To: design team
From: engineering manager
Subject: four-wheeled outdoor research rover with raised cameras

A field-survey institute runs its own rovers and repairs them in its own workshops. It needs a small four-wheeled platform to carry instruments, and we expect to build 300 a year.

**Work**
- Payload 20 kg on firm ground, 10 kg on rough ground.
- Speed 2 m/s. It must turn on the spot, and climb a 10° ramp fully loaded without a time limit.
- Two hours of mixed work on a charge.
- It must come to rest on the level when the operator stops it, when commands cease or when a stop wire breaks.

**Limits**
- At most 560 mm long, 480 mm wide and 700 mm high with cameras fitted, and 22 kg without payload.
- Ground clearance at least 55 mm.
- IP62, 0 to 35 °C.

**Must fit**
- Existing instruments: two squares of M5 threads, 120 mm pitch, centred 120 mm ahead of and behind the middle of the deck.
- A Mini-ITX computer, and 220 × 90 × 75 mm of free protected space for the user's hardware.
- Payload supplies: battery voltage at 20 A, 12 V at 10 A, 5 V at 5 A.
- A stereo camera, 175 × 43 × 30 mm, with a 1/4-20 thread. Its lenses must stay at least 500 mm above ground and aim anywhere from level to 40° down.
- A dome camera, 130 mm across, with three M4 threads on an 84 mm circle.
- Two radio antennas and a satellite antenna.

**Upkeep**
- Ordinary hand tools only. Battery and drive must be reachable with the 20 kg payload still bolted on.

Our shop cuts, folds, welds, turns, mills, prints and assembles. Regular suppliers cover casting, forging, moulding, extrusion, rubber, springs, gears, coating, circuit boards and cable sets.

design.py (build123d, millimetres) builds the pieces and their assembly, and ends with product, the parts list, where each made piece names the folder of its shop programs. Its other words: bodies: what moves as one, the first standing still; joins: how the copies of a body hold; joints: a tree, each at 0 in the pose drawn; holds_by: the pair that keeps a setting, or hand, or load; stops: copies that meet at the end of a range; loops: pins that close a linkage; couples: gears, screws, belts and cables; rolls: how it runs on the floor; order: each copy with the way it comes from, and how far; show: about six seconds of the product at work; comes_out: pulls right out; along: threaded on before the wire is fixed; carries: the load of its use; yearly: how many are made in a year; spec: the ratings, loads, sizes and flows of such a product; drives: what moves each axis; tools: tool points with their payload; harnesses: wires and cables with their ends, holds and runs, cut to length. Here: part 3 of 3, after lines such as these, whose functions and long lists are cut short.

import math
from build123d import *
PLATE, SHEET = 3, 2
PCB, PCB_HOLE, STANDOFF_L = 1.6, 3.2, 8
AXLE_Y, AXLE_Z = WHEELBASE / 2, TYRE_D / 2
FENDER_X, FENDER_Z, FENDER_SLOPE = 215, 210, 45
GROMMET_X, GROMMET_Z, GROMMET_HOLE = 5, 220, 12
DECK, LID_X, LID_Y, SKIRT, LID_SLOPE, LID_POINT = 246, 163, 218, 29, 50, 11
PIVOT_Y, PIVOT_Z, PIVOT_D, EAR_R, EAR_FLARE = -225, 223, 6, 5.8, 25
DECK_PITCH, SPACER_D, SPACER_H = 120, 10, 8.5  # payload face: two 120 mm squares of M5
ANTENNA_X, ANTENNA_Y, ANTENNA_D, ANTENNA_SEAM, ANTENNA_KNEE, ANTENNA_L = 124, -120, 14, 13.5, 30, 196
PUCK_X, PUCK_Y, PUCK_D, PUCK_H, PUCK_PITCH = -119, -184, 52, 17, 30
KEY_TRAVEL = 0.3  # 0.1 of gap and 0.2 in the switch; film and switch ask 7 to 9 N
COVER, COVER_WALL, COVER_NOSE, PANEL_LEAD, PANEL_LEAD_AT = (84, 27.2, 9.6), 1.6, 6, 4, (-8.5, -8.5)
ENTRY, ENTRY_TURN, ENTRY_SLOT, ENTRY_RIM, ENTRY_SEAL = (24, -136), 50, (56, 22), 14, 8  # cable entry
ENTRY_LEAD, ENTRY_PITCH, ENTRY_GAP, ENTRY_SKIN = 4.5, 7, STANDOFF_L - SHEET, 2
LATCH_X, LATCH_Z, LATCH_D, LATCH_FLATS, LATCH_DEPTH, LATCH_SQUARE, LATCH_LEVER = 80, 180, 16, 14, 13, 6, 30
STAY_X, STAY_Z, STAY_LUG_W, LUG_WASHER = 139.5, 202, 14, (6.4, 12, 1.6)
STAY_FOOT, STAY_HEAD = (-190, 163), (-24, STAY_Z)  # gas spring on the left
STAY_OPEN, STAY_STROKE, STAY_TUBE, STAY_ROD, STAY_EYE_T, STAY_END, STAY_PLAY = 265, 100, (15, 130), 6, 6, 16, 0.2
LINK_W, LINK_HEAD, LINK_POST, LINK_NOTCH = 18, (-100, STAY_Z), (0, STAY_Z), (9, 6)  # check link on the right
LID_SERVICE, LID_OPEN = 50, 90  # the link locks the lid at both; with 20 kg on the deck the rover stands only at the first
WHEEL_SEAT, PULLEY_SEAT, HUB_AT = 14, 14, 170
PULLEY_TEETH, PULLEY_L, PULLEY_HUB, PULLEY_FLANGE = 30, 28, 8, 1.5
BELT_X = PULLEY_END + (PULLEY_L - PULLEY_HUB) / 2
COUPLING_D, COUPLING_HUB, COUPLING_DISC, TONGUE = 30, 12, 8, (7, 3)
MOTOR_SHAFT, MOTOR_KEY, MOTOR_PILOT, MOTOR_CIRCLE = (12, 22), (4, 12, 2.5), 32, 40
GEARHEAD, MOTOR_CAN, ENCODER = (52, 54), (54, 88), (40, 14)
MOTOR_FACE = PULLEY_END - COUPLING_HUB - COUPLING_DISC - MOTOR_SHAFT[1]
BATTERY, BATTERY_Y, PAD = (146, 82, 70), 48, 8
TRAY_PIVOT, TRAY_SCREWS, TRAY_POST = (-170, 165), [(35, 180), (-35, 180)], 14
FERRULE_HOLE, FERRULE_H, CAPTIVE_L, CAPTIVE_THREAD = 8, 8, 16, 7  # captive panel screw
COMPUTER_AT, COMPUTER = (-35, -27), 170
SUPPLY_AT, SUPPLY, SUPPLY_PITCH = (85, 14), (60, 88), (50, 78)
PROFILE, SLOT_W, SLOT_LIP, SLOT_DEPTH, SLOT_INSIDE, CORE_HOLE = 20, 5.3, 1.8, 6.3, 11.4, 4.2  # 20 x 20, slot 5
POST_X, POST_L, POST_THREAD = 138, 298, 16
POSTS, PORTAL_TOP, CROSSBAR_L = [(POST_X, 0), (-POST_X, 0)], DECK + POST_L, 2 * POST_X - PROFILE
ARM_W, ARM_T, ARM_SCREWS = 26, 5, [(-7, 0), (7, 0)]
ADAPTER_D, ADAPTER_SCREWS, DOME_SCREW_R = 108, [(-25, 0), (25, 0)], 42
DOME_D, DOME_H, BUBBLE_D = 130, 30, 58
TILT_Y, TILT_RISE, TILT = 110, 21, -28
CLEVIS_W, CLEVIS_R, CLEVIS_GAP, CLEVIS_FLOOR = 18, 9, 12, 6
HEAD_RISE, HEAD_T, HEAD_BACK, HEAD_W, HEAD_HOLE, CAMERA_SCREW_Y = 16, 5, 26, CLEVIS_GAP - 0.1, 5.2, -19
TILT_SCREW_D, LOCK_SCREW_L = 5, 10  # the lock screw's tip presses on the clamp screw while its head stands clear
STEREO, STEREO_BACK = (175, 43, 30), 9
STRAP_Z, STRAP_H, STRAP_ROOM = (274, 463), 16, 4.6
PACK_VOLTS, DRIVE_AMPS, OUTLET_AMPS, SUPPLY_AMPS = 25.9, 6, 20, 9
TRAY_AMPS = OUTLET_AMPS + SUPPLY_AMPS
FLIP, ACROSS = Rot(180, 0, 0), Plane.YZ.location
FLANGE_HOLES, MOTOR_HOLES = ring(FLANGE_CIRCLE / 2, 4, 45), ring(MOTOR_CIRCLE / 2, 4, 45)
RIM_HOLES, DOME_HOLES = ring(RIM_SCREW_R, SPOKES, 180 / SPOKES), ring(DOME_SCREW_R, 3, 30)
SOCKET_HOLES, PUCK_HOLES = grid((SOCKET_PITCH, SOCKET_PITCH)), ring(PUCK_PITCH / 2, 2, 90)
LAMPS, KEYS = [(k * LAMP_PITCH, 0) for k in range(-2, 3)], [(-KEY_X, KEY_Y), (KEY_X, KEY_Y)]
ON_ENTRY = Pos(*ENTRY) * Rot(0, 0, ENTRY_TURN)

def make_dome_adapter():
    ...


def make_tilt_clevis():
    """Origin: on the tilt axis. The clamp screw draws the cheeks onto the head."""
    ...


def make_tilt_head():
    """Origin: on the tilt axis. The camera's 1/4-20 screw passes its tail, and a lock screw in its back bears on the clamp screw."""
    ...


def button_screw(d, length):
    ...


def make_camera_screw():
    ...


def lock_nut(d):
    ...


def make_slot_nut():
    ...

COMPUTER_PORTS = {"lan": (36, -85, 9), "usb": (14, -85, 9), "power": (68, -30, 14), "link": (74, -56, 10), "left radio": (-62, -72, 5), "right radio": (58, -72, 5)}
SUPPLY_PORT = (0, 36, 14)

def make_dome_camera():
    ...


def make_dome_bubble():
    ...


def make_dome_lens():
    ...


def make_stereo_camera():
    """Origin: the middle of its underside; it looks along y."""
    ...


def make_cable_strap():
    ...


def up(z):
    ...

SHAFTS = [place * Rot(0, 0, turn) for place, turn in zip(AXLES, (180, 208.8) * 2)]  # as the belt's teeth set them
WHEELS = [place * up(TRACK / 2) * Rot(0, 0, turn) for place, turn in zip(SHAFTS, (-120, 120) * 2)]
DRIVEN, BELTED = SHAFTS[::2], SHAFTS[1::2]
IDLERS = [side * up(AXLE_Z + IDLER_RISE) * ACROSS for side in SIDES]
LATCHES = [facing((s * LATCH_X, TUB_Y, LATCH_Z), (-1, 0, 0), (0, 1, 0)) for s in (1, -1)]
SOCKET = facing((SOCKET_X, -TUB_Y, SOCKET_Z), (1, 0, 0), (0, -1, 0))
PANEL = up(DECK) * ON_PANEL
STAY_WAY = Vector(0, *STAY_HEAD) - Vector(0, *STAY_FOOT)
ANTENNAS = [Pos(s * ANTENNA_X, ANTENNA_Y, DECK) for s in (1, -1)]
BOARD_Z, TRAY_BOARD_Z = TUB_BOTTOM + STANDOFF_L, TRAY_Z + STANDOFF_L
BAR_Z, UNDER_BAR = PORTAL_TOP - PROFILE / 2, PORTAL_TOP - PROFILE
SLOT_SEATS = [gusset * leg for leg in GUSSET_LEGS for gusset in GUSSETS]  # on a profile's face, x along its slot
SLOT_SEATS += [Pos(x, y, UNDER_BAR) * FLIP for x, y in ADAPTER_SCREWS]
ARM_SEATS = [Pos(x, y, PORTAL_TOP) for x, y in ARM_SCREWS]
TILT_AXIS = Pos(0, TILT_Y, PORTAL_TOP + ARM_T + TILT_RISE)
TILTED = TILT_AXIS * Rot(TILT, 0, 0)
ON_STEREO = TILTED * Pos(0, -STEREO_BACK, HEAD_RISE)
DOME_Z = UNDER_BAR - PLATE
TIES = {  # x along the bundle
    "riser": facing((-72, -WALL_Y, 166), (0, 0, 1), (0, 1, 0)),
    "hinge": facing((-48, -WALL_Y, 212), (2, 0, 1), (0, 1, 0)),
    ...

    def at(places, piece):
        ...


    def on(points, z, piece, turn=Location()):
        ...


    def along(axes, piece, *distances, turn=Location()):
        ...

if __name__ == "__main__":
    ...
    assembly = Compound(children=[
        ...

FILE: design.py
        up(DOME_Z) * make_dome_adapter(),  # Dome adapter-1
        *along(SLOT_SEATS + ARM_SEATS, make_slot_nut(), -SLOT_LIP),  # Slot nut
        *along(SLOT_SEATS, button_screw(5, 8), PLATE),  # Slot screw
        *along(ARM_SEATS, button_screw(5, 10), ARM_T),  # Arm screw
        up(DOME_Z) * make_dome_camera(),  # Dome camera-1
        up(DOME_Z - DOME_H) * make_dome_bubble(),  # Dome bubble-1
        up(DOME_Z - DOME_H) * make_dome_lens(),  # Dome lens-1
        *on(DOME_HOLES, UNDER_BAR, button_screw(4, 8)),  # Dome screw
        TILT_AXIS * make_tilt_clevis(),  # Tilt clevis-1
        Pos(0, TILT_Y, PORTAL_TOP) * FLIP * button_screw(5, 10),  # Clevis screw-1
        TILT_AXIS * ACROSS * up(CLEVIS_W / 2) * button_screw(TILT_SCREW_D, 25),  # Tilt clamp screw-1
        TILT_AXIS * ACROSS * FLIP * up(CLEVIS_W / 2) * lock_nut(5),  # Tilt nut-1
        TILTED * make_tilt_head(),  # Tilt head-1
        ON_STEREO * make_stereo_camera(),  # Stereo camera-1
        TILTED * Pos(0, CAMERA_SCREW_Y, HEAD_RISE - HEAD_T) * FLIP * make_camera_screw(),  # Camera screw-1
        TILTED * Pos(0, -TILT_SCREW_D / 2 - LOCK_SCREW_L) * Plane.XZ.location * button_screw(TILT_SCREW_D, LOCK_SCREW_L),  # Tilt lock screw-1
        *at([Pos(POST_X, 0, z) for z in STRAP_Z], make_cable_strap()),  # Cable strap
    ])


def copies(name, first, last=None):
    """The names of a piece's copies 1 to first, or first to last."""
    return [f"{name}-{k}" for k in (range(first, last + 1) if last else range(1, first + 1))]


def each(k, *names):
    return [f"{name}-{k}" for name in names]


def made(material, finish, *names, **more):
    return {name: {"folder": name.lower().replace(" ", "_"), "material": material, "finish": finish, **more} for name in names}


def bought(what, material, finish, grams, *threads, **more):
    return {"bought": what, "material": material, "finish": finish, "grams": grams, **({"threads": list(threads)} if threads else {}), **more}


def standard(what, finish="stainless steel"):
    return {"bought": what, "finish": finish}


def thread(male, d, z0, z1, at=(0, 0), pitch=None):
    return {"male": male, "d": d, "pitch": pitch or {3: 0.5, 4: 0.7, 5: 0.8, 6: 1}[d], "from": [*at, z0], "to": [*at, z1]}


def cross_thread(bore, outside, z):
    return {"male": False, "d": 5, "pitch": 0.8, "from": [0, bore / 2, z], "to": [0, outside / 2, z]}


def put(names, way=None, travel=40, **more):
    return {"put": [names] if isinstance(names, str) else names, **({"from": list(way), "travel": travel} if way else {}), **more}


SHEET_ALLOY, BAR_ALLOY, STAINLESS, BLACK = "aluminium 5052-H32", "aluminium 6061-T6", "stainless steel 304", "#1d1d1f paint"
GEARMOTOR = "planetary gear motor 52 mm, 24:1, 24 V, 250 W peak, 195 rpm, 5 N m rated, 12 N m peak, 500-line encoder"
TYRE = "pneumatic tyre 200 x 50 with inner tube, 75 kg"
LATCH = "quarter-turn lever latch M16, sealed, with detent and 90 degree stops"
STAY = "gas spring with eyes 6/15, stroke 100, length 265, 150 N"
CAPTIVE = "self-clinching captive panel screw M5, knurled"
ANTENNA = "hinged dual-band rod antenna with friction swivel and knuckle, RP-SMA"
DOME = "PTZ dome network camera 130 mm, PoE 6 W"
SMA_PITCH = 0.706

# Screws with no lock nut go in with thread locker, which also seals those that pass the tub or the lid
PIECES = {
    **made(SHEET_ALLOY, BLACK, "Tub shell", "Right side plate", "Left side plate", "Hinge lug", "Lid", "Keeper lug", "Stay lug", "Lid rail", "Right hanger", "Left hanger",
           "Rear deck plate", "Front deck plate", "Entry cover"),
    **made(SHEET_ALLOY, "#2f5590 paint", "Fender"),
    **made(SHEET_ALLOY, "white paint", "Dome adapter"),
    **made(SHEET_ALLOY, "aluminium", "Idler bracket", "Battery cradle", "Tray", "Check link", "Camera arm"),
    **made(BAR_ALLOY, "aluminium", "Inner spacer", "Outer spacer", "Pulley spacer", "Wheel hub", "Motor bracket", "Idler roller", "Idler spacer",
           "Tilt clevis", "Tilt head", "Deck spacer"),
    **made(BAR_ALLOY, BLACK, "Bearing housing"),
    **made("aluminium 6063-T6", "aluminium", "Post", "Crossbar"),
    **made("stainless steel 303", "stainless steel", "Drive axle", "Belt axle", "Stay post", "Hinge sleeve", "Tray sleeve"),
    **made(STAINLESS, "stainless steel", "Latch hook"),
    **made("PA6-GF30", "black plastic", "Rim half"),
    **made("acetal (POM)", "black plastic", "Hinge bush", "Panel key"),
    **made("PA12", "black paint", "Panel cover"),
    **made("PET", "#2b2b2d plastic", "Panel film", flexible=True),
    **made("rubber NBR", "black rubber", "Housing gasket"),
    **made("foam", "black rubber", "Battery pad", "Cable seal"),
    **made("silicone", "grey rubber", "Thermal pad"),
    **made("FR4", "green plastic", "Controller board", "Driver board", "User power board", "Panel board"),
    "Gearhead": bought(GEARMOTOR, "steel", "steel", 620, *[thread(False, 5, 0, -10, p) for p in MOTOR_HOLES]),
    "Motor": bought(GEARMOTOR, "steel", "black paint", 900),
    "Encoder": bought(GEARMOTOR, "PC", "black plastic", 30),
    "Motor shaft": bought(GEARMOTOR, "steel C45", "steel", 35),
    "Tyre": bought(TYRE, "rubber", "#2e2d2b rubber", 290),
    "Inner tube": bought(TYRE, "butyl rubber", "black rubber", 65),
    "Pulley": bought("timing pulley HTD 5M, 30 teeth, 15 mm belt, bore 14, keyway", "aluminium 6061", "aluminium", 95, cross_thread(PULLEY_SEAT, 33, PULLEY_HUB / 2)),
    "Plain pulley": bought("timing pulley HTD 5M, 30 teeth, 15 mm belt, no flanges, bore 14, keyway", "aluminium 6061", "aluminium", 90,
                           cross_thread(PULLEY_SEAT, 33, PULLEY_HUB / 2)),
    "Belt": bought("timing belt round-tooth 5 mm, 15 wide, endless, 675 long, 135 teeth", "rubber", "black rubber", 35, flexible=True),
    "Coupling axle hub": bought("Oldham coupling hub 30, bore 14, keyway, 30 N m", "steel", "steel", 52, cross_thread(PULLEY_SEAT, COUPLING_D, COUPLING_HUB / 2)),
    "Coupling motor hub": bought("Oldham coupling hub 30, bore 12, keyway, 30 N m", "steel", "steel", 56, cross_thread(MOTOR_SHAFT[0], COUPLING_D, COUPLING_HUB / 2)),
    "Coupling disc": bought("Oldham coupling disc 30, greased bronze, 30 N m", "phosphor bronze", "bronze", 37),
    "Axle bearing inner": standard("BEARING 6002", "steel"),
    "Axle bearing outer": standard("BEARING 6002", "steel"),
    "Idler bearing inner": standard("BEARING 626", "steel"),
    "Idler bearing outer": standard("BEARING 626", "steel"),
    "Shaft circlip": bought("shaft circlip DIN 471 15 x 1, groove 14.3 x 1.1", "spring steel", "blackened spring steel", 0.7, flexible=True),
    "Bore circlip": bought("bore circlip DIN 472 32 x 1.2, groove 33.7 x 1.3", "spring steel", "blackened spring steel", 2.3, flexible=True),
    "Shaft seal": bought("rotary shaft seal 22 x 35 x 7, type A, nbr", "rubber", "black rubber", 9),
    "Wheel key": bought("parallel key DIN6885 A 5 x 5 x 20", STAINLESS, "bright steel", 3.7),
    "Pulley key": bought("parallel key DIN6885 A 5 x 5 x 20", "steel C45", "bright steel", 3.7),
    "Drive key": bought("parallel key DIN6885 A 5 x 5 x 36", "steel C45", "bright steel", 6.8),
    "Battery": bought("lithium-ion battery pack 25.9 V 10.4 Ah 270 Wh, 50 A, 80 A peak, with protection board, thermistor and fused charging port", "ABS", "#24324a plastic", 2000),
    "Battery strap": bought("hook-and-loop strap 25 x 400", "fabric", "black fabric", 12, flexible=True),
    "Cable strap": bought("hook-and-loop cable strap 16 x 200", "fabric", "black fabric", 3, flexible=True),
    "Computer": bought("Mini-ITX computer 12 V 60 W with cooler, SSD, radio cards and PoE port", "FR4", "#1f5a3a plastic", 600),
    "DC supply": bought("DC-DC supply 18 to 36 V in, 12 V 15 A and 5 V 5 A out", "aluminium", "aluminium", 180),
    "Charge socket": bought("sealed flange socket 16 mm, 2 poles, 5 A", "PA6", "black plastic", 12),
    "Rim seal": bought("push-on edge seal for a 3 mm edge, frame 305 x 417 with vulcanised mitres, hollow sponge bulb 8, 0.1 N/mm at 1.5 mm", "rubber EPDM", "black rubber", 85),
    "Grommet": bought("push-in rubber grommet for a 12 mm hole, 12 x 4, 3 mm panel", "rubber", "black rubber", 1, flexible=True),
    "Tie base": bought("self-adhesive cable tie base 15 x 15", "PA6", "white plastic", 0.6),
    "Latch housing": bought(LATCH, "zinc", "black paint", 12, thread(True, LATCH_D, 0, -12, pitch=1)),
    "Latch lever": bought(LATCH, "zinc", "black paint", 25, thread(False, 4, -LATCH_DEPTH - PLATE + 0.2, -6)),
    "Latch nut": bought("panel nut M16 x 1", "brass", "nickel", 3, thread(False, LATCH_D, 0, 3, pitch=1)),
    "Latch washer": bought("large washer ISO 7093 M4", STAINLESS, "stainless steel", 0.8),
    "Stay tube": bought(STAY, "mild steel S235", "black paint", 70),
    "Stay rod": bought(STAY, "steel C35", "chrome", 36),
    "Stay clip": standard("DIN6799 5"),
    "Stay post screw": standard("ISO10642 M4x8", "blackened steel"),
    "Lug pin": bought("clevis pin 6 x 17 with a groove for DIN 6799 5", "mild steel", "zinc steel", 4.5),
    "Keeper pin": bought("round-head grooved pin ISO 8746, 6 x 12", "mild steel", "zinc steel", 4),
    "Lug washer": standard("NYLON M6", "white plastic"),
    "Hinge screw": standard("ISO7380 M4x16"),
    "Fender screw": bought("extra-low-head socket screw M4 x 8, head 8 x 1.5", STAINLESS, "stainless steel", 1.2, thread(True, 4, 0, -8)),
    "Panel lens": bought("light pipe 3 mm, round head 5", "PC", "#c8c8c4 plastic", 0.05),
    "Tray pivot screw": standard("ISO7380 M4x12"),
    "Panel washer": bought("nylon washer 3.2 x 7 x 1", "PA6", "white plastic", 0.1),
    "Deck thumbscrew": bought("knurled thumb screw M5 x 18 with collar", STAINLESS, "blackened steel", 10, thread(True, 5, 0, -18)),
    "Tray thumbscrew": bought(CAPTIVE, "steel", "zinc steel", 10, thread(True, 5, CAPTIVE_THREAD - CAPTIVE_L, -CAPTIVE_L)),
    "Tray ferrule": bought(CAPTIVE, "steel", "zinc steel", 5),
    "Antenna bulkhead": bought("sealed RP-SMA bulkhead jack with pigtail", "brass", "brass", 4, thread(True, 6.35, -PLATE, 8, pitch=SMA_PITCH)),
    "Antenna nut": bought("SMA nut 1/4-36", "brass", "brass", 0.4, thread(False, 6.35, 0, 2, pitch=SMA_PITCH)),
    "Antenna base": bought(ANTENNA, "ASA", "black plastic", 5, thread(False, 6.35, 3, 8, pitch=SMA_PITCH)),
    "Antenna swivel": bought(ANTENNA, "ASA", "black plastic", 3),
    "Antenna rod": bought(ANTENNA, "ASA", "black plastic", 16),
    "Satellite puck": bought("active GNSS antenna puck 52 mm, 3.3 V, with lead", "ASA", "black plastic", 60, *[thread(False, 3, 0, 7, p) for p in PUCK_HOLES]),
    "Dome camera": bought(DOME, "PC", "#e4e1da plastic", 300, *[thread(False, 4, 0, -8, p) for p in DOME_HOLES]),
    "Dome bubble": bought(DOME, "PC", "clear", 12),
    "Dome lens": bought(DOME, "PC", "black plastic", 40),
    "Stereo camera": bought("stereo camera, 120 mm baseline, USB 5 V 2 W", "aluminium", "#232326 paint", 230,
                            thread(False, 6.35, 0, 7, (0, STEREO_BACK + CAMERA_SCREW_Y), 1.27)),
    "Camera screw": bought("knurled camera screw 1/4-20 x 7/16", STAINLESS, "stainless steel", 6, thread(True, 6.35, 0, -11, pitch=1.27)),
    "Gusset": bought("die-cast corner bracket 28 x 28 for 20 mm profile", "aluminium", "black paint", 13),
    "Slot nut": bought("T-slot nut for profile, slot 5, M5", "mild steel", "zinc steel", 2, thread(False, 5, 0.8, -3.7)),
    "Floor nut": bought("serrated flange nut M5, class 8, zinc plated, DIN 6923", "steel", "zinc steel", 1.8, thread(False, 5, 0, 5)),
    "Cradle nut": bought("serrated flange nut M4, class 8, zinc plated", "steel", "zinc steel", 1.2, thread(False, 4, 0, 4.6)),
    "Idler nut": bought("serrated flange nut M6, class 8, zinc plated, DIN 6923", "steel", "zinc steel", 3.2, thread(False, 6, 0, 6)),
    "Wheel washer": bought("thick mudguard washer 6.4 x 30 x 3", STAINLESS, "stainless steel", 16),
    "Spring washer": bought("spring lock washer M6, DIN 127 B, 6.1 x 11.8 x 1.6", "stainless spring steel 301", "stainless steel", 0.9),
    "Wheel screw": standard("ISO4017 M6x14"),
    "Floor stud": standard("STUD M5x16"),
    "Cradle stud": standard("STUD M4x10"),
    "Panel stud": standard("STUD M3x18"),
    "Standoff": bought("blind self-clinching standoff BSO-M3-8", "steel", "zinc steel", 0.7, thread(False, 3, STANDOFF_L, STANDOFF_L - 4)),
    "Tray post": bought("blind self-clinching standoff BSO-M5-14", "steel", "zinc steel", 3.3, thread(False, 5, TRAY_POST, TRAY_POST - 7.5)),
    "Deck nut": bought("blind self-clinching nut B-M5-1", "steel", "zinc steel", 2.5, thread(False, 5, -1, 6.5)),
    "Housing screw": standard("ISO4762 M4x14", "blackened steel"),
    "Motor screw": standard("ISO4762 M5x14"),
    "Idler screw": standard("ISO4762 M6x30"),
    "Rim screw": standard("ISO4762 M3x25"),
    "Post screw": standard("ISO7380 M5x20"),
    "Tilt clamp screw": standard("ISO7380 M5x25"),
    "Tilt nut": standard("ISO7040 M5"),
    "Board screw": standard("ISO7380 M3x5"),
    "Tray nut": standard("ISO10511 M4"),
    "Puck screw": standard("ISO7380 M3x8"),
    "Slot screw": standard("ISO7380 M5x8"),
    **{name: standard("ISO7380 M4x8") for name in ("Latch screw", "Dome screw")},
    **{name: standard("ISO7380 M3x6") for name in ("Socket screw", "Entry screw")},
    **{name: standard("ISO7380 M5x10") for name in ("Arm screw", "Clevis screw", "Tilt lock screw")},
    **{name: standard("CLINCH M4") for name in ("Fender nut", "Hinge nut", "Housing nut")},
    **{name: standard("ISO4026 M5x8", "blackened steel") for name in ("Pulley set screw", "Coupling set screw")},
    **{name: standard("ISO10511 M3") for name in ("Rim nut", "Panel nut")},
}

X, Y, Z = Vector(1, 0, 0), Vector(0, 1, 0), Vector(0, 0, 1)
WHEEL_NAMES = ["front right wheel", "rear right wheel", "rear left wheel", "front left wheel"]
HANDS, PUSHED = {1: "right", 2: "left"}, {1: "motor key", 2: "power key"}


def pair(name, k):
    return copies(name, 2 * k - 1, 2 * k)


def axle_of(k):
    return f"{'Drive' if k % 2 else 'Belt'} axle-{(k + 1) // 2}"


def key_of(k):
    return f"{'Drive' if k % 2 else 'Pulley'} key-{(k + 1) // 2}"


def pulley_of(k):
    return f"{'Pulley' if k % 2 else 'Plain pulley'}-{(k + 1) // 2}"


def wheel_body(k):
    side = (k + 1) // 2
    body = [axle_of(k), key_of(k), pulley_of(k), *pair("Axle bearing inner", k), *pair("Rim half", k), *copies("Rim screw", 5 * k - 4, 5 * k), *copies("Rim nut", 5 * k - 4, 5 * k)]
    body += each(k, "Inner spacer", "Shaft circlip", "Wheel key", "Wheel hub", "Tyre", "Inner tube", "Wheel washer", "Spring washer", "Wheel screw", "Pulley spacer", "Pulley set screw")
    if k % 2:
        body += each(side, "Coupling axle hub", "Coupling disc", "Coupling motor hub", "Coupling set screw", "Motor shaft") + each(side + 2, "Coupling set screw")
    return body


def axle_steps(k):
    out = X if k < 3 else -X
    return [
        {"group": f"spindle {k}", "steps": [
            put(axle_of(k)), put(each(2 * k, "Axle bearing inner", "Axle bearing outer"), -out, 80), put(each(k, "Inner spacer", "Outer spacer"), -out, 80),
            put(each(2 * k - 1, "Axle bearing inner", "Axle bearing outer"), -out, 80), put(f"Shaft circlip-{k}", -out, 60)]},
        {"group": f"axle unit {k}", "steps": [
            put(f"Bearing housing-{k}"), put(f"@spindle {k}", -out, 90), put(f"Bore circlip-{k}", -out, 60),
            put(f"Shaft seal-{k}", out, 50), put(f"Housing gasket-{k}", -out, 80)]},
        put(f"@axle unit {k}", out, 80), put(copies("Housing screw", 4 * k - 3, 4 * k), out, 35), put(f"Pulley spacer-{k}", -out, 50),
        put([key_of(k), f"Wheel key-{k}"], Plane(SHAFTS[k - 1]).x_dir, 20)]


def belt_steps(s):
    out = X if s == 1 else -X
    return [
        *[step for k in (2 * s - 1, 2 * s) for step in (put(pulley_of(k), -out, 50), put(f"Pulley set screw-{k}", -Plane(SHAFTS[k - 1]).y_dir, 12))],
        put(f"Belt-{s}", in_place="wound"),  # the endless belt is hooked over the flanged pulley and slid onto the plain one
        {"group": f"idler {s}", "steps": [
            put(f"Idler roller-{s}"), *[put(each(k, "Idler bearing inner", "Idler bearing outer"), -out) for k in (2 * s - 1, 2 * s)], put(f"Idler screw-{s}", -out),
            put(f"Idler spacer-{s}", out), put(f"Idler bracket-{s}", out), put(f"Idler nut-{s}", out)]},
        put(f"@idler {s}", Z, 70), put(pair("Floor nut", 4 + s), Z, 15)]


def motor_steps(s):
    out = X if s == 1 else -X
    return [
        put(f"Coupling axle hub-{s}", -out), put(f"Coupling set screw-{s}", -Plane(DRIVEN[s - 1]).y_dir, 12), put(f"Coupling disc-{s}", -out),
        {"group": f"gearmotor {s}", "steps": [
            put(each(s, "Gearhead", "Motor", "Encoder", "Motor shaft")), put(f"Motor bracket-{s}", out), put(copies("Motor screw", 4 * s - 3, 4 * s), out),
            put(f"Coupling motor hub-{s}", out), put(f"Coupling set screw-{s + 2}", Plane(DRIVEN[s - 1]).y_dir, 9)]},
        put(f"@gearmotor {s}", Z, 180), put(copies("Floor nut", 4 * s - 3, 4 * s), Z)]


def latch_steps(k):
    return [put(each(k, "Latch housing", "Latch lever"), Y), *[put(name, -Y, 25) for name in each(k, "Latch nut", "Latch hook", "Latch washer", "Latch screw")]]


def wheel_steps(k):
    out = X if k < 3 else -X
    return [
        {"group": f"wheel {k}", "steps": [
            put(f"Wheel hub-{k}"), put(f"Rim half-{2 * k - 1}", out), put(each(k, "Tyre", "Inner tube"), out, 60), put(f"Rim half-{2 * k}", out),
            put(copies("Rim nut", 5 * k - 4, 5 * k), out), put(copies("Rim screw", 5 * k - 4, 5 * k), -out)]},
        put(f"@wheel {k}", out, 70), *[put(name, out) for name in each(k, "Wheel washer", "Spring washer", "Wheel screw")]]


def both_sides(name, way, travel=20):
    return [put(f"{name}-1", way, travel), put(f"{name}-2", -way, travel)]


def fender_side(name, hand):
    return copies(name, 4, 9) if hand == "left" else copies(name, 3) + copies(name, 10, 12)


def side_nuts(k):
    return [*fender_side("Fender nut", HANDS[k]), *copies("Housing nut", 8 * k - 7, 8 * k)]


def stay_steps(k, *names):
    out = X if k == 1 else -X
    return [put(f"Stay post-{k}", -out), put(f"Stay post screw-{k}", out, 20), put(each(1, *names), -out), put(f"Stay clip-{k}", Z, 15)]


TUB_STEPS = [
    put("Tub shell-1"), put(copies("Floor stud", 12) + copies("Cradle stud", 4) + copies("Standoff", 12), -Z), put(pair("Fender nut", 7), -Y), put(pair("Fender nut", 8), Y),
    {"group": "right side", "steps": [put("Right side plate-1"), put(side_nuts(1), -X)]}, put("@right side", X),
    {"group": "left side", "steps": [put("Left side plate-1"), put(side_nuts(2), X)]}, put("@left side", -X),
    *both_sides("Hinge lug", X), *both_sides("Hinge nut", -X)]
TRAY_STEPS = [
    put("Tray-1"), put(copies("Standoff", 13, 24), -Z), *[put(each(k, "Tray ferrule", "Tray thumbscrew"), -Z) for k in HANDS], put(f"Tie base-{len(TIES)}", Z),
    put(each(1, "Computer", "User power board", "DC supply"), Z, 90), put(copies("Board screw", 13, 24), Z)]
PORTAL_STEPS = [
    put("Crossbar-1"), put(copies("Slot nut", 5, 8), X, 170), put("Slot nut-1", X), put("Slot nut-2", -X),
    put(copies("Gusset", 2), -Z), put(copies("Slot screw", 2), -Z),
    *both_sides("Post", X), put(copies("Slot nut", 3, 4), Z, 60), put("Slot screw-3", -X), put("Slot screw-4", X),
    put("Camera arm-1", Z), put(copies("Arm screw", 2), Z), put("Dome adapter-1", -Z), put(copies("Slot screw", 5, 6), -Z),
    put(each(1, "Dome camera", "Dome bubble", "Dome lens"), -Z), put(copies("Dome screw", 3), Z),
    put("Tilt clevis-1", Z), put("Clevis screw-1", -Z),
    {"group": "stereo camera", "steps": [put("Stereo camera-1"), put("Tilt head-1", -Plane(TILTED).z_dir), put("Camera screw-1", -Plane(TILTED).z_dir)]},
    put("@stereo camera", Z), put("Tilt clamp screw-1", X), put("Tilt nut-1", -X), put("Tilt lock screw-1", -Plane(TILTED).y_dir, 12)]
LID_STEPS = [
    put("Lid-1"), put(copies("Lid rail", 2), -Z), put(copies("Keeper lug", 2) + copies("Stay lug", 2) + each(1, "Right hanger", "Left hanger"), -Z),
    put(copies("Deck nut", 8), -Z), put(copies("Tray post", 2), Z), put(copies("Panel stud", 2), Plane(PANEL).z_dir), put(copies("Keeper pin", 2), -Y),
    *both_sides("Hinge bush", -X), *both_sides("Hinge sleeve", -X), *both_sides("Tray sleeve", -X),
    put("Panel film-1", Plane(PANEL).z_dir), put(copies("Panel lens", 5), Plane(PANEL).z_dir),
    *[put(names, -Plane(PANEL).z_dir, 20) for names in (copies("Panel key", 2), copies("Panel washer", 2), "Panel board-1", "Panel cover-1", copies("Panel nut", 2))],
    put(copies("Antenna bulkhead", 2), -Z), put(copies("Antenna nut", 2), Z), put("Satellite puck-1", Z), put(copies("Puck screw", 2), -Z),
    {"group": "portal", "steps": PORTAL_STEPS}, put("@portal", Z), put(copies("Post screw", 2), -Z), put("Cable seal-1", Z),
    {"group": "entry cover", "steps": [put("Entry cover-1"), put(copies("Standoff", 25, 28), Z)]}, put("@entry cover", Z), put(copies("Entry screw", 4), -Z),
    *[put(each(k, "Antenna base", "Antenna swivel", "Antenna rod"), Z) for k in HANDS],
    {"group": "tray", "steps": TRAY_STEPS}, put("@tray", -Z, 120), *both_sides("Tray pivot screw", X), *both_sides("Tray nut", -X),
    put(copies("Cable strap", 2), in_place="wound"),
    put(copies("Deck spacer", 8), Z), put(each(1, "Rear deck plate", "Front deck plate"), Z), put(copies("Deck thumbscrew", 8), Z)]
ORDER = [
    {"group": "tub", "steps": TUB_STEPS}, put("@tub"),
    *[step for k in range(1, 5) for step in axle_steps(k)],
    *[step for steps in (belt_steps, motor_steps) for s in HANDS for step in steps(s)],
    put(copies("Thermal pad", 2), Z), put(["Controller board-1", *copies("Driver board", 2)], Z, 170), put(copies("Board screw", 12), Z),
    *[step for k in HANDS for step in latch_steps(k)],
    *stay_steps(1, "Check link"), *stay_steps(2, "Stay rod", "Stay tube"),
    put("Charge socket-1", -Y), put(copies("Socket screw", 4), -Y), put("Grommet-1", -Y),
    *[put(f"Tie base-{k + 1}", Plane(place).z_dir, 15) for k, place in enumerate(list(TIES.values())[:-1])],
    put("Battery cradle-1", Z, 170), put(copies("Cradle nut", 4), Z), put("Battery pad-1", Z), put("Battery-1", Z, 170), put("Battery strap-1", in_place="threaded"),
    put("Fender-1", Y, 220), put("Fender-2", path=[[0, 0, -20], [0, -240, 0]]), put(fender_side("Fender screw", "right"), X), put(fender_side("Fender screw", "left"), -X),
    put(pair("Fender screw", 7), Y), put(pair("Fender screw", 8), -Y), put("Rim seal-1", Z),
    {"group": "lid", "steps": LID_STEPS}, put("@lid", path=[[0, -5, 0], [0, 0, 140]]),
    *both_sides("Hinge screw", X),
    # The link and the gas spring are pinned with the lid upright against a trestle, where the spring is all but fully out
    put(copies("Lug washer", 2), -Z, 15), *both_sides("Lug pin", -X), put(pair("Stay clip", 2), -Z, 15),
    *[step for k in range(1, 5) for step in wheel_steps(k)]]

LID_BODY = each(1, "Lid", "Right hanger", "Left hanger", "Rear deck plate", "Front deck plate", "Cable seal", "Entry cover",
                "Panel film", "Panel board", "Panel cover", "Satellite puck", "Crossbar", "Camera arm", "Dome adapter", "Dome camera", "Dome bubble", "Dome lens",
                "Tilt clevis", "Clevis screw", "Tilt clamp screw", "Tilt nut") + copies("Standoff", 25, 28) + pair("Stay clip", 2)
for count, names in {2: ("Lid rail", "Keeper lug", "Keeper pin", "Stay lug", "Lug pin", "Lug washer", "Hinge bush", "Panel stud", "Panel washer", "Panel nut",
                         "Antenna bulkhead", "Antenna nut", "Antenna base", "Puck screw", "Arm screw", "Tray post", "Post", "Post screw", "Gusset", "Cable strap"),
                     3: ("Dome screw",), 4: ("Entry screw",), 5: ("Panel lens",), 6: ("Slot screw",), 8: ("Deck nut", "Deck spacer", "Deck thumbscrew", "Slot nut")}.items():
    LID_BODY += [copy for name in names for copy in copies(name, count)]

JOINS = [[plate, "Tub shell-1", "weld"] for plate in each(1, "Right side plate", "Left side plate")]  # TIG, all round
JOINS += [[f"Hinge lug-{k}", part, "weld"] for k, hand in HANDS.items() for part in (f"{hand.title()} side plate-1", "Tub shell-1")]  # TIG, ground flush under the rim seal
JOINS += [[lug, "Lid-1", "weld"] for lug in copies("Lid rail", 2) + copies("Keeper lug", 2) + each(1, "Right hanger", "Left hanger")]  # TIG fillets, none on the rails' edges beside the rim seal
JOINS += [[*each(k, "Stay lug", "Lid rail"), "weld"] for k in HANDS]
# Studs, standoffs, ferrules and the nuts in sheet are clinched: the sheet flows into a groove under their heads
JOINS += [[part, "Tub shell-1", "press"] for part in copies("Floor stud", 12) + copies("Cradle stud", 4) + copies("Standoff", 12) + copies("Fender nut", 13, 16)]
JOINS += [[part, "Tray-1", "press"] for part in copies("Standoff", 13, 24) + copies("Tray ferrule", 2)]
JOINS += [[part, "Entry cover-1", "press"] for part in copies("Standoff", 25, 28)]
JOINS += [[part, "Lid-1", "press"] for part in copies("Deck nut", 8) + copies("Tray post", 2) + copies("Panel stud", 2) + copies("Hinge bush", 2)]
JOINS += [[part, f"{hand.title()} side plate-1", "press"] for k, hand in HANDS.items() for part in side_nuts(k)]
JOINS += [[*each(k, "Hinge nut", "Hinge lug"), "press"] for k in HANDS]
JOINS += [[half, f"Wheel hub-{k}", "press"] for k in range(1, 5) for half in pair("Rim half", k)]
JOINS += [[race, axle_of(k), "press"] for k in range(1, 5) for race in pair("Axle bearing inner", k)]
JOINS += [[*each(k, "Shaft seal", "Bearing housing"), "press"] for k in range(1, 5)]
JOINS += [[race, f"Idler roller-{k}", "press"] for k in HANDS for race in pair("Idler bearing outer", k)]
JOINS += [[*each(k, "Keeper pin", "Keeper lug"), "press"] for k in HANDS]
JOINS += [[base, "Tub shell-1", "glue"] for base in copies("Tie base", len(TIES) - 1)] + [[f"Tie base-{len(TIES)}", "Tray-1", "glue"]]
JOINS += [[lens, "Panel film-1", "glue"] for lens in copies("Panel lens", 5)] + [["Panel cover-1", "Lid-1", "glue"]]  # silicone sealant
JOINS += [["Panel film-1", "Lid-1", "glue"], ["Cable seal-1", "Lid-1", "glue"], ["Battery pad-1", "Battery cradle-1", "glue"]]  # self-adhesive
JOINS += [[pad, "Tub shell-1", "glue"] for pad in copies("Thermal pad", 2)]  # self-adhesive
JOINS += [["Grommet-1", "Tub shell-1", "snap"], ["Rim seal-1", "Tub shell-1", "clamp"]]
JOINS += [[strap, "Post-1", "tie"] for strap in copies("Cable strap", 2)] + [["Battery strap-1", "Battery cradle-1", "tie"]]  # closed by hook and loop


def hinge(name, on, at, axis=X, **more):
    return {"name": name, "type": "hinge", "on": on, "moves": name, "at": list(at), "axis": list(axis), **more}


UNLATCHED = {"right latch": 90, "left latch": 90}
SCREWS_OUT = {"right tray screw": 2880, "left tray screw": 2880}

# Rails, all from the 25.9 V pack (29.4 V full) through the 50 A main fuse and the main switch on the controller board: 41 A without end, 57 A at peak.
#   VDRIVE_L, VDRIVE_R  15 A fuse each, to the driver boards and their motors: 6 A without end, 14 A at peak
#   VTRAY               35 A fuse, to the user power board: 20 A for the payload outlet and 9 A for the DC supply (11 A on a flat pack)
#   +12V 15 A, +5V 5 A  from the DC supply, to the computer (5 A) and the fused payload outlets
#   +5V 1 A, +3V3       made on the controller board, for the encoders, panel, inertial sensor and satellite puck
# The silicone wire of the battery lead bears 68 A and that of the tray feed 54 A, each more than its fuse.
# Driver board 1 runs the rear motor (left wheels), board 2 the front motor (right wheels); the encoders go to the controller.
# The power key works the main switch. The motor key, or a fault in its lead, drops ENABLE in hardware, and both drivers short their motors.
# The computer feeds the stereo camera by USB and the dome camera by PoE.
PANEL_NETS = ["GND", "+3V3", "KEY_MOTOR", "LED_MOTOR", "LED_LINK", "LED_RADIO", "LED_BATTERY", "KEY_POWER"]
COLOURS = ["black", "red", "white", "yellow", "green", "blue", "violet", "grey"]
SUPPLY_WIRES = [("GND", "black", 5.5)] * 6 + [("+5V", "red", 5)] + [("+12V", "yellow", 5)] * 3 + [("SUPPLY_IN", "orange", 5.5)] * 2  # net, colour, amps on a flat pack
CONTROL, USER = "Controller board-1", "User power board-1"


def socket_of(copy, ref, **more):
    return {"board": copy, "ref": ref, **more}


def end_on(copy, by, at, out, row=X, **more):
    return {"on": copy, "by": by, "at": list(at), "out": list(out), "row": list(row), **more}


def port(name, by, out, **more):
    return end_on("Computer-1", by, Vector(*COMPUTER_AT, TRAY_BOARD_Z) + COMPUTER_PORTS[name], out, **more)


def ties(d, *names):
    return {name: {"tie": f"Tie base-{list(TIES).index(name) + 1}", "at": list((TIES[name] * up(4.6 + d / 2)).position), "along": list(Plane(TIES[name]).x_dir)}
            for name in names}


def over_motor(copy, x, across):
    return {"motor": {"by": "tape", "on": copy, "at": [x, -AXLE_Y, AXLE_Z + across / 2 + 0.1], "along": [0, 1, 0]}}  # a cable tie round the can


def power_pair(net, size, amps, a="a", b="b"):
    return [["GND", f"{a}.1", f"{b}.1", f"{size} silicone black", amps], [net, f"{a}.2", f"{b}.2", f"{size} silicone red", amps]]


def signals(nets, size="AWG26"):
    return [[net, f"a.{k}", f"b.{k}", f"{size} {colour}", 0.05] for k, (net, colour) in enumerate(zip(nets, COLOURS), 1)]


def ready_made(kind, d, amps=0.05, a="a", b="b"):
    return [{"kind": kind, "d": d, "from": a, "to": b, "amps": amps}]


def lead(name, after, a, b, *via, cover=None, **more):
    return {"name": name, "after": after, "ends": {"a": a, "b": b}, "runs": [{"via": ["a", *via, "b"], **({"cover": cover} if cover else {})}], **more}


def drive_leads(k):
    """Power and control to driver board k, and the leads of the motor whose tail lies beside it."""
    s, hand, driver, motor = (1, "L", "Driver board-1", 2) if k == 1 else (-1, "R", "Driver board-2", 1)
    name, tail = HANDS[motor].title(), s * (GEARHEAD[1] + MOTOR_CAN[1] - MOTOR_FACE)
    out = Z if k == 1 else -Y
    brushes = end_on(f"Motor-{motor}", "lead", Vector(tail - 4 * s, -s * AXLE_Y, AXLE_Z) + out * (MOTOR_CAN[0] / 2 - 1), out, X.cross(out), pitch=3)
    encoder = end_on(f"Encoder-{motor}", "JST PH 4", (tail + 7 * s, -s * AXLE_Y, AXLE_Z + ENCODER[0] / 2 + 4), Z, Y)
    motor_way = [105, [78, -105, 142]] if k == 1 else [78, [-82, -3, 108], "motor", 90]
    encoder_way = [130, [55, -95, 135], [75, -118, 142]] if k == 1 else [148, [-55, -15, 115], [-80, -2, 120], [-92, 20, 100], "encoder", 120, [-90, 100, 125], [-90, 120, 138]]
    return [
        lead(f"{name} driver power", driver, socket_of(CONTROL, f"J{1 + k}"), socket_of(driver, "J1", keyed="pins here, sockets at the controller"), 65,
             wires=power_pair(f"VDRIVE_{hand}>VDRIVE", "AWG16", DRIVE_AMPS)),
        lead(f"{name} driver control", driver, socket_of(CONTROL, f"J{3 + k}"), socket_of(driver, "J3", keyed="label; wired pin to pin"), 55, cover="twisted",
             wires=signals(["GND", f"PWM_A_{hand}>PWM_A", f"PWM_B_{hand}>PWM_B", "ENABLE", f"SENSE_{hand}>SENSE"])),
        lead(f"{name} motor", "Tie base-7", socket_of(driver, "J2"), brushes, *motor_way, cover="twisted", holds=ties(5.8, "motor") if k == 2 else {},
             wires=[["MOTOR_A", "a.1", "b.1", "AWG16 silicone blue", DRIVE_AMPS], ["MOTOR_B", "a.2", "b.2", "AWG16 silicone yellow", DRIVE_AMPS]]),
        lead(f"{name} encoder", "Tie base-7", socket_of(CONTROL, f"J{5 + k}"), encoder, *encoder_way, cover="twisted", holds=ties(2.4, "encoder") if k == 2 else {},
             wires=signals(["GND", "+5V", f"ENC_A_{hand}", f"ENC_B_{hand}"]))]


def antenna_lead(k):
    foot, s = (ANTENNAS[k - 1] * up(-11)).position, 3 - 2 * k
    way = [212, [105, -140, 222], [60, -150, 200], [25, -135, 172]] if k == 1 else [160, [-115, -150, 205], [-102, -150, 172]]
    return lead(f"{HANDS[k].title()} antenna", "@tray", end_on(f"Antenna bulkhead-{k}", "lead", foot, -Z), port(f"{HANDS[k]} radio", "U.FL", Z, exit=[0, -1, 0]), *way,
                cables=ready_made("coax", 1.37))


def down_the_post(side):
    """The holds of a camera lead: two straps on the post, and its hole in the cable seal."""
    straps = {f"strap {k}": {"by": f"Cable strap-{k}", "at": [POST_X - (PROFILE + STRAP_ROOM) / 2, 6 * side, z], "along": [0, 0, -1]} for k, z in enumerate(STRAP_Z, 1)}
    gap = up(DECK + ENTRY_GAP / 2) * ON_ENTRY * Pos((ENTRY_SLOT[0] + ENTRY_RIM) / 2, side * ENTRY_PITCH / 2)
    return {**straps, "seal": {"by": "Cable seal-1", "at": list(gap.position), "along": list(-Plane(gap).x_dir)}}


BATTERY_BACK = Vector(0, BATTERY_Y - BATTERY[1] / 2, 132)
HARNESSES = [
    lead("Battery", "Battery-1", end_on("Battery-1", "lead", BATTERY_BACK - 55 * X, -Y, pitch=7), socket_of(CONTROL, "J1"), 115, [-45, -32, 138], [-20, -30, 138],
         wires=power_pair("BATTERY", "AWG8", TRAY_AMPS + 2 * DRIVE_AMPS)),
    lead("Charge", "Battery-1", end_on("Charge socket-1", "solder", (SOCKET * up(-10)).position, Y, pitch=6), end_on("Battery-1", "Micro-Fit 2", BATTERY_BACK + 52 * X, -Y),
         65, [104, -188, 150], "charge", 90, [52, -180, 132], "motor", 135, cover="twisted", holds={**ties(4.6, "charge"), **over_motor("Motor-2", 50, MOTOR_CAN[0] + 4.6)},
         wires=power_pair("CHARGE", "AWG18", 4)),
    *drive_leads(1), *drive_leads(2),
    {"name": "Tray", "after": "@lid",
     "ends": {"feed": socket_of(CONTROL, "J8"), "usb": socket_of(CONTROL, "J11"), "inlet": socket_of(USER, "J1"), "link": port("link", "JST PH 4", Z)},
     "holds": {"fork": {"at": [10, -120, 136], "along": [-1, -1, 0]}, **ties(11, "riser", "hinge", "tray")},
     "runs": [["feed", 65, "fork"], ["usb", 75, "fork"],
              {"via": ["fork", 135, [-50, -175, 136], "riser", 56, "hinge", 180, [15, -185, 210], "tray"], "cover": "braid"},
              ["tray", 115, [105, -165, 185], [100, -145, 210], "inlet"], ["tray", 148, [88, -160, 182], [70, -130, 200], [45, -92, 195], "link"]],
     "wires": power_pair("VTRAY", "6 mm2", TRAY_AMPS, "feed", "inlet"),
     "cables": [{"kind": "3x0.08 screened flex data cable", "d": 3, "from": "usb", "to": "link",
                 "cores": [["USB_DM", "2", "2", "white", 0.02], ["USB_DP", "3", "3", "green", 0.02], ["USB_GND>GND", "4", "4", "black", 0.02]]}]},

    # The panel lead's sleeve is filled with sealant where it passes the cover's nose and the grommet
    lead("Panel", "Panel board-1", socket_of("Panel board-1", "J1"), socket_of(CONTROL, "J10", fitted_in_place=True, after="@lid"), 46, "nose",
         140, [22, -223, 224], [GROMMET_X, -214, GROMMET_Z], [GROMMET_X, -203, GROMMET_Z], [GROMMET_X, -198, 195], "panel", 95, [-5, -185, 130], "motor", 80,
         holds={"nose": {"by": "Panel cover-1", "at": list((PANEL * Pos(-(COVER[0] + COVER_NOSE) / 2, *PANEL_LEAD_AT)).position), "along": [-1, 0, 0]},
                **ties(4, "panel"), **over_motor("Gearhead-2", -12, GEARHEAD[0] + 4)},
         cover="sleeve", wires=signals(PANEL_NETS, "AWG28 silicone")),
    lead("Satellite", "@lid", end_on("Satellite puck-1", "lead", (PUCK_X, PUCK_Y, DECK), -Z), socket_of(CONTROL, "J9", exit=[0, -1, 0]),
         145, [-108, -160, 208], "satellite", 125, [-72, -192, 140], [-42, -175, 134], "motor", 95, [-20, -97, 105],
         holds={**ties(1.8, "satellite"), **over_motor("Gearhead-2", -35, GEARHEAD[0] + 1.8)}, cables=ready_made("coax", 1.8)),
    lead("DC supply", "DC supply-1", socket_of(USER, "J2"), end_on("DC supply-1", "Mini-Fit 2x6", Vector(*SUPPLY_AT, TRAY_BOARD_Z) + SUPPLY_PORT, Z),
         135, [85, 0, 215], cover="ties",
         wires=[[net, f"a.{k}", f"b.{k}", f"AWG16 silicone {colour}", amps] for k, (net, colour, amps) in enumerate(SUPPLY_WIRES, 1)]),
    lead("Computer power", "Computer-1", socket_of(USER, "J6"), port("power", "Mini-Fit 2x2", Z), 100, cover="ties",
         wires=[[net, f"a.{k}", f"b.{k}", f"AWG18 {colour}", 2.5] for k, (net, colour) in enumerate([("GND", "black")] * 2 + [("PC_12V", "yellow")] * 2, 1)]),
    antenna_lead(1), antenna_lead(2),
    lead("Stereo camera", "Cable seal-1", end_on("Stereo camera-1", "lead", (ON_STEREO * Pos(0, -STEREO[1] / 2, STEREO[2] / 4)).position, X - Y),
         port("usb", "USB-A", -Y, after="@tray"), 230, [60, 52, 582], [104, 20, 548], [120, 15, 505], "strap 2", 190, "strap 1", 160,
         [112, -20, 250], [82, -62, 249], "seal", 165, [12, -147, 240], [-15, -172, 205],
         holds=down_the_post(1), cables=ready_made("black USB cable", 4.5, 0.4)),
    lead("Dome camera", "Cable seal-1", end_on("Dome camera-1", "lead", (ADAPTER_D / 2 + 0.5, 0, DOME_Z - 3), X, Y), port("lan", "RJ45", -Y, after="@tray"),
         108, [88, 0, 517], [112, -4, 498], "strap 2", 190, "strap 1", 152, [116, -32, 250], [88, -66, 249], "seal", 155, [16, -150, 240], [2, -170, 205],
         holds=down_the_post(-1), cables=ready_made("grey Cat6", 4.5, 0.2)),
]

product = {
    "name": "Four-wheel skid-steer research rover with camera portal",
    "yearly": 300,
    "pieces": PIECES,
    "bodies": {
        "chassis": ["Tub shell-1"],
        **{name: wheel_body(k + 1) for k, name in enumerate(WHEEL_NAMES)},
        **{f"{hand} idler": [f"Idler roller-{k}", *pair("Idler bearing outer", k)] for k, hand in HANDS.items()},
        **{f"{hand} latch": each(k, "Latch lever", "Latch hook", "Latch washer", "Latch screw") for k, hand in HANDS.items()},
        "lid": LID_BODY,
        **{name: [f"Panel key-{k}"] for k, name in PUSHED.items()},
        "stay rod": ["Stay rod-1"],
        "stay tube": ["Stay tube-1"],
        "check link": ["Check link-1"],
        "tray": [*each(1, "Tray", "Computer", "User power board", "DC supply"), f"Tie base-{len(TIES)}", *copies("Standoff", 13, 24), *copies("Board screw", 13, 24),
                 *[copy for k in HANDS for copy in each(k, "Tray sleeve", "Tray pivot screw", "Tray nut", "Tray ferrule")]],
        **{f"{hand} tray screw": [f"Tray thumbscrew-{k}"] for k, hand in HANDS.items()},
        **{f"{hand} swivel": [f"Antenna swivel-{k}"] for k, hand in HANDS.items()},
        **{f"{hand} antenna": [f"Antenna rod-{k}"] for k, hand in HANDS.items()},
        "camera tilt": each(1, "Tilt head", "Stereo camera", "Camera screw", "Tilt lock screw"),
    },
    "joins": JOINS,
    "joints": [
        *[hinge(name, "chassis", wheel.position, -X) for name, wheel in zip(WHEEL_NAMES, WHEELS)],
        *[hinge(f"{hand} idler", "chassis", (IDLERS[k - 1] * up(BELT_X)).position, -X) for k, hand in HANDS.items()],
        *[hinge(f"{hand} latch", "chassis", LATCHES[k - 1].position, Y, range=[0, 90], holds_by=each(k, "Latch housing", "Latch lever")) for k, hand in HANDS.items()],
        hinge("lid", "chassis", (0, PIVOT_Y, PIVOT_Z), range=[0, LID_OPEN], after=UNLATCHED, holds_by=["Stay tube-1", "Stay rod-1"]),
        *[{"name": name, "type": "slide", "on": "lid", "moves": name, "at": list((PANEL * Pos(*KEYS[k - 1])).position), "axis": list(-Plane(PANEL).z_dir),
           "range": [0, KEY_TRAVEL], "holds_by": "hand"} for k, name in PUSHED.items()],  # the switch's own spring returns the key
        # The stay and the link have no stops of their own about their pins: they turn as far as the lid takes them
        hinge("stay rod", "chassis", (-STAY_X, *STAY_FOOT), range=[0, 80]),
        {"name": "stay tube", "type": "slide", "on": "stay rod", "moves": "stay tube", "at": [-STAY_X, *STAY_HEAD], "axis": list(STAY_WAY.normalized()),
         "range": [0, STAY_OPEN - STAY_WAY.length]},
        hinge("check link", "lid", (STAY_X, *LINK_HEAD), range=[-126, 0]),
        *[{"name": f"{hand} tray screw", "type": "screw", "on": "lid", "moves": f"{hand} tray screw", "at": [*TRAY_SCREWS[k - 1], DECK - TRAY_POST], "axis": [0, 0, -1],
           "pitch": 0.8, "range": [0, 2880], "comes_out": True} for k, hand in HANDS.items()],  # off its thread it stays in the tray's ferrule
        hinge("tray", "lid", (0, *TRAY_PIVOT), range=[-90, 0], after={**UNLATCHED, "lid": 90, **SCREWS_OUT}, holds_by=["Tray thumbscrew-1", "Tray ferrule-1"]),
        *[hinge(f"{hand} swivel", "lid", (ANTENNAS[k - 1] * up(ANTENNA_SEAM)).position, Z, holds_by=each(k, "Antenna base", "Antenna swivel")) for k, hand in HANDS.items()],
        *[hinge(f"{hand} antenna", f"{hand} swivel", (ANTENNAS[k - 1] * up(ANTENNA_KNEE)).position, range=[0, 90], holds_by=each(k, "Antenna swivel", "Antenna rod"))
          for k, hand in HANDS.items()],
        hinge("camera tilt", "lid", TILT_AXIS.position, range=[-19, 50], holds_by=["Tilt clevis-1", "Tilt head-1"]),
    ],
    "stops": [{"joint": "tray", "at": -90, "between": ["Tray-1", "Right hanger-1"]}, {"joint": "lid", "at": 90, "between": ["Check link-1", "Stay post-1"]}],
    "loops": [{"between": ["stay tube", "lid"], "at": [-STAY_X, *STAY_HEAD], "axis": [1, 0, 0]},
              {"between": ["check link", "chassis"], "type": "slot", "at": [STAY_X, *LINK_POST], "axis": [1, 0, 0], "along": [0, 1, 0]}],
    "couples": [couple for s, hand in HANDS.items() for couple in (
        {"follows": WHEEL_NAMES[2 * s - 1], "drive": WHEEL_NAMES[2 * s - 2], "between": each(s, "Plain pulley", "Pulley"), "belt": f"Belt-{s}"},
        {"follows": f"{hand} idler", "drive": WHEEL_NAMES[2 * s - 2], "between": each(s, "Idler roller", "Pulley"), "belt": f"Belt-{s}", "crossed": True})],
    # 4700 rpm through 24:1 is 195 rpm, or 2 m/s; 500 lines x 4 x 24 is 78,000 counts a metre
    "drives": [{"joint": WHEEL_NAMES[2 * s - 2], "by": each(s, "Gearhead", "Motor shaft"), "rated": 5, "peak": 12, "speed": 1170} for s in HANDS],
    "rolls": {"along": [0, 1, 0], "wheels": [[name, f"Tyre-{k + 1}"] for k, name in enumerate(WHEEL_NAMES)], "driven_by": WHEEL_NAMES[0]},
    "tools": [{"on": "Front deck plate-1", "at": [0, DECK_PITCH / 2, DECK + SPACER_H + PLATE], "payload_kg": 20}],
    "carries": [{"on": ["Front deck plate-1", "Rear deck plate-1"], "newtons": 200}],
    "harnesses": HARNESSES,
    "order": ORDER,
    "show": [
        {"move": {WHEEL_NAMES[0]: 300, WHEEL_NAMES[2]: 300}, "seconds": 2},
        {"move": {"camera tilt": 35, "right antenna": 45, "left antenna": 45}, "seconds": 1},
        {"move": {WHEEL_NAMES[0]: 0, WHEEL_NAMES[2]: 0}, "seconds": 1.5},
        {"move": UNLATCHED, "seconds": 0.5},
        {"move": {"lid": 90}, "seconds": 2}],
    "spec": {"size": [2 * FENDER_X, 508, 625], "grams": 18300, "volts": PACK_VOLTS, "watts": 500, "ip": 62, "run_hours": 2},  # 17 kg base, 1.3 kg portal
}
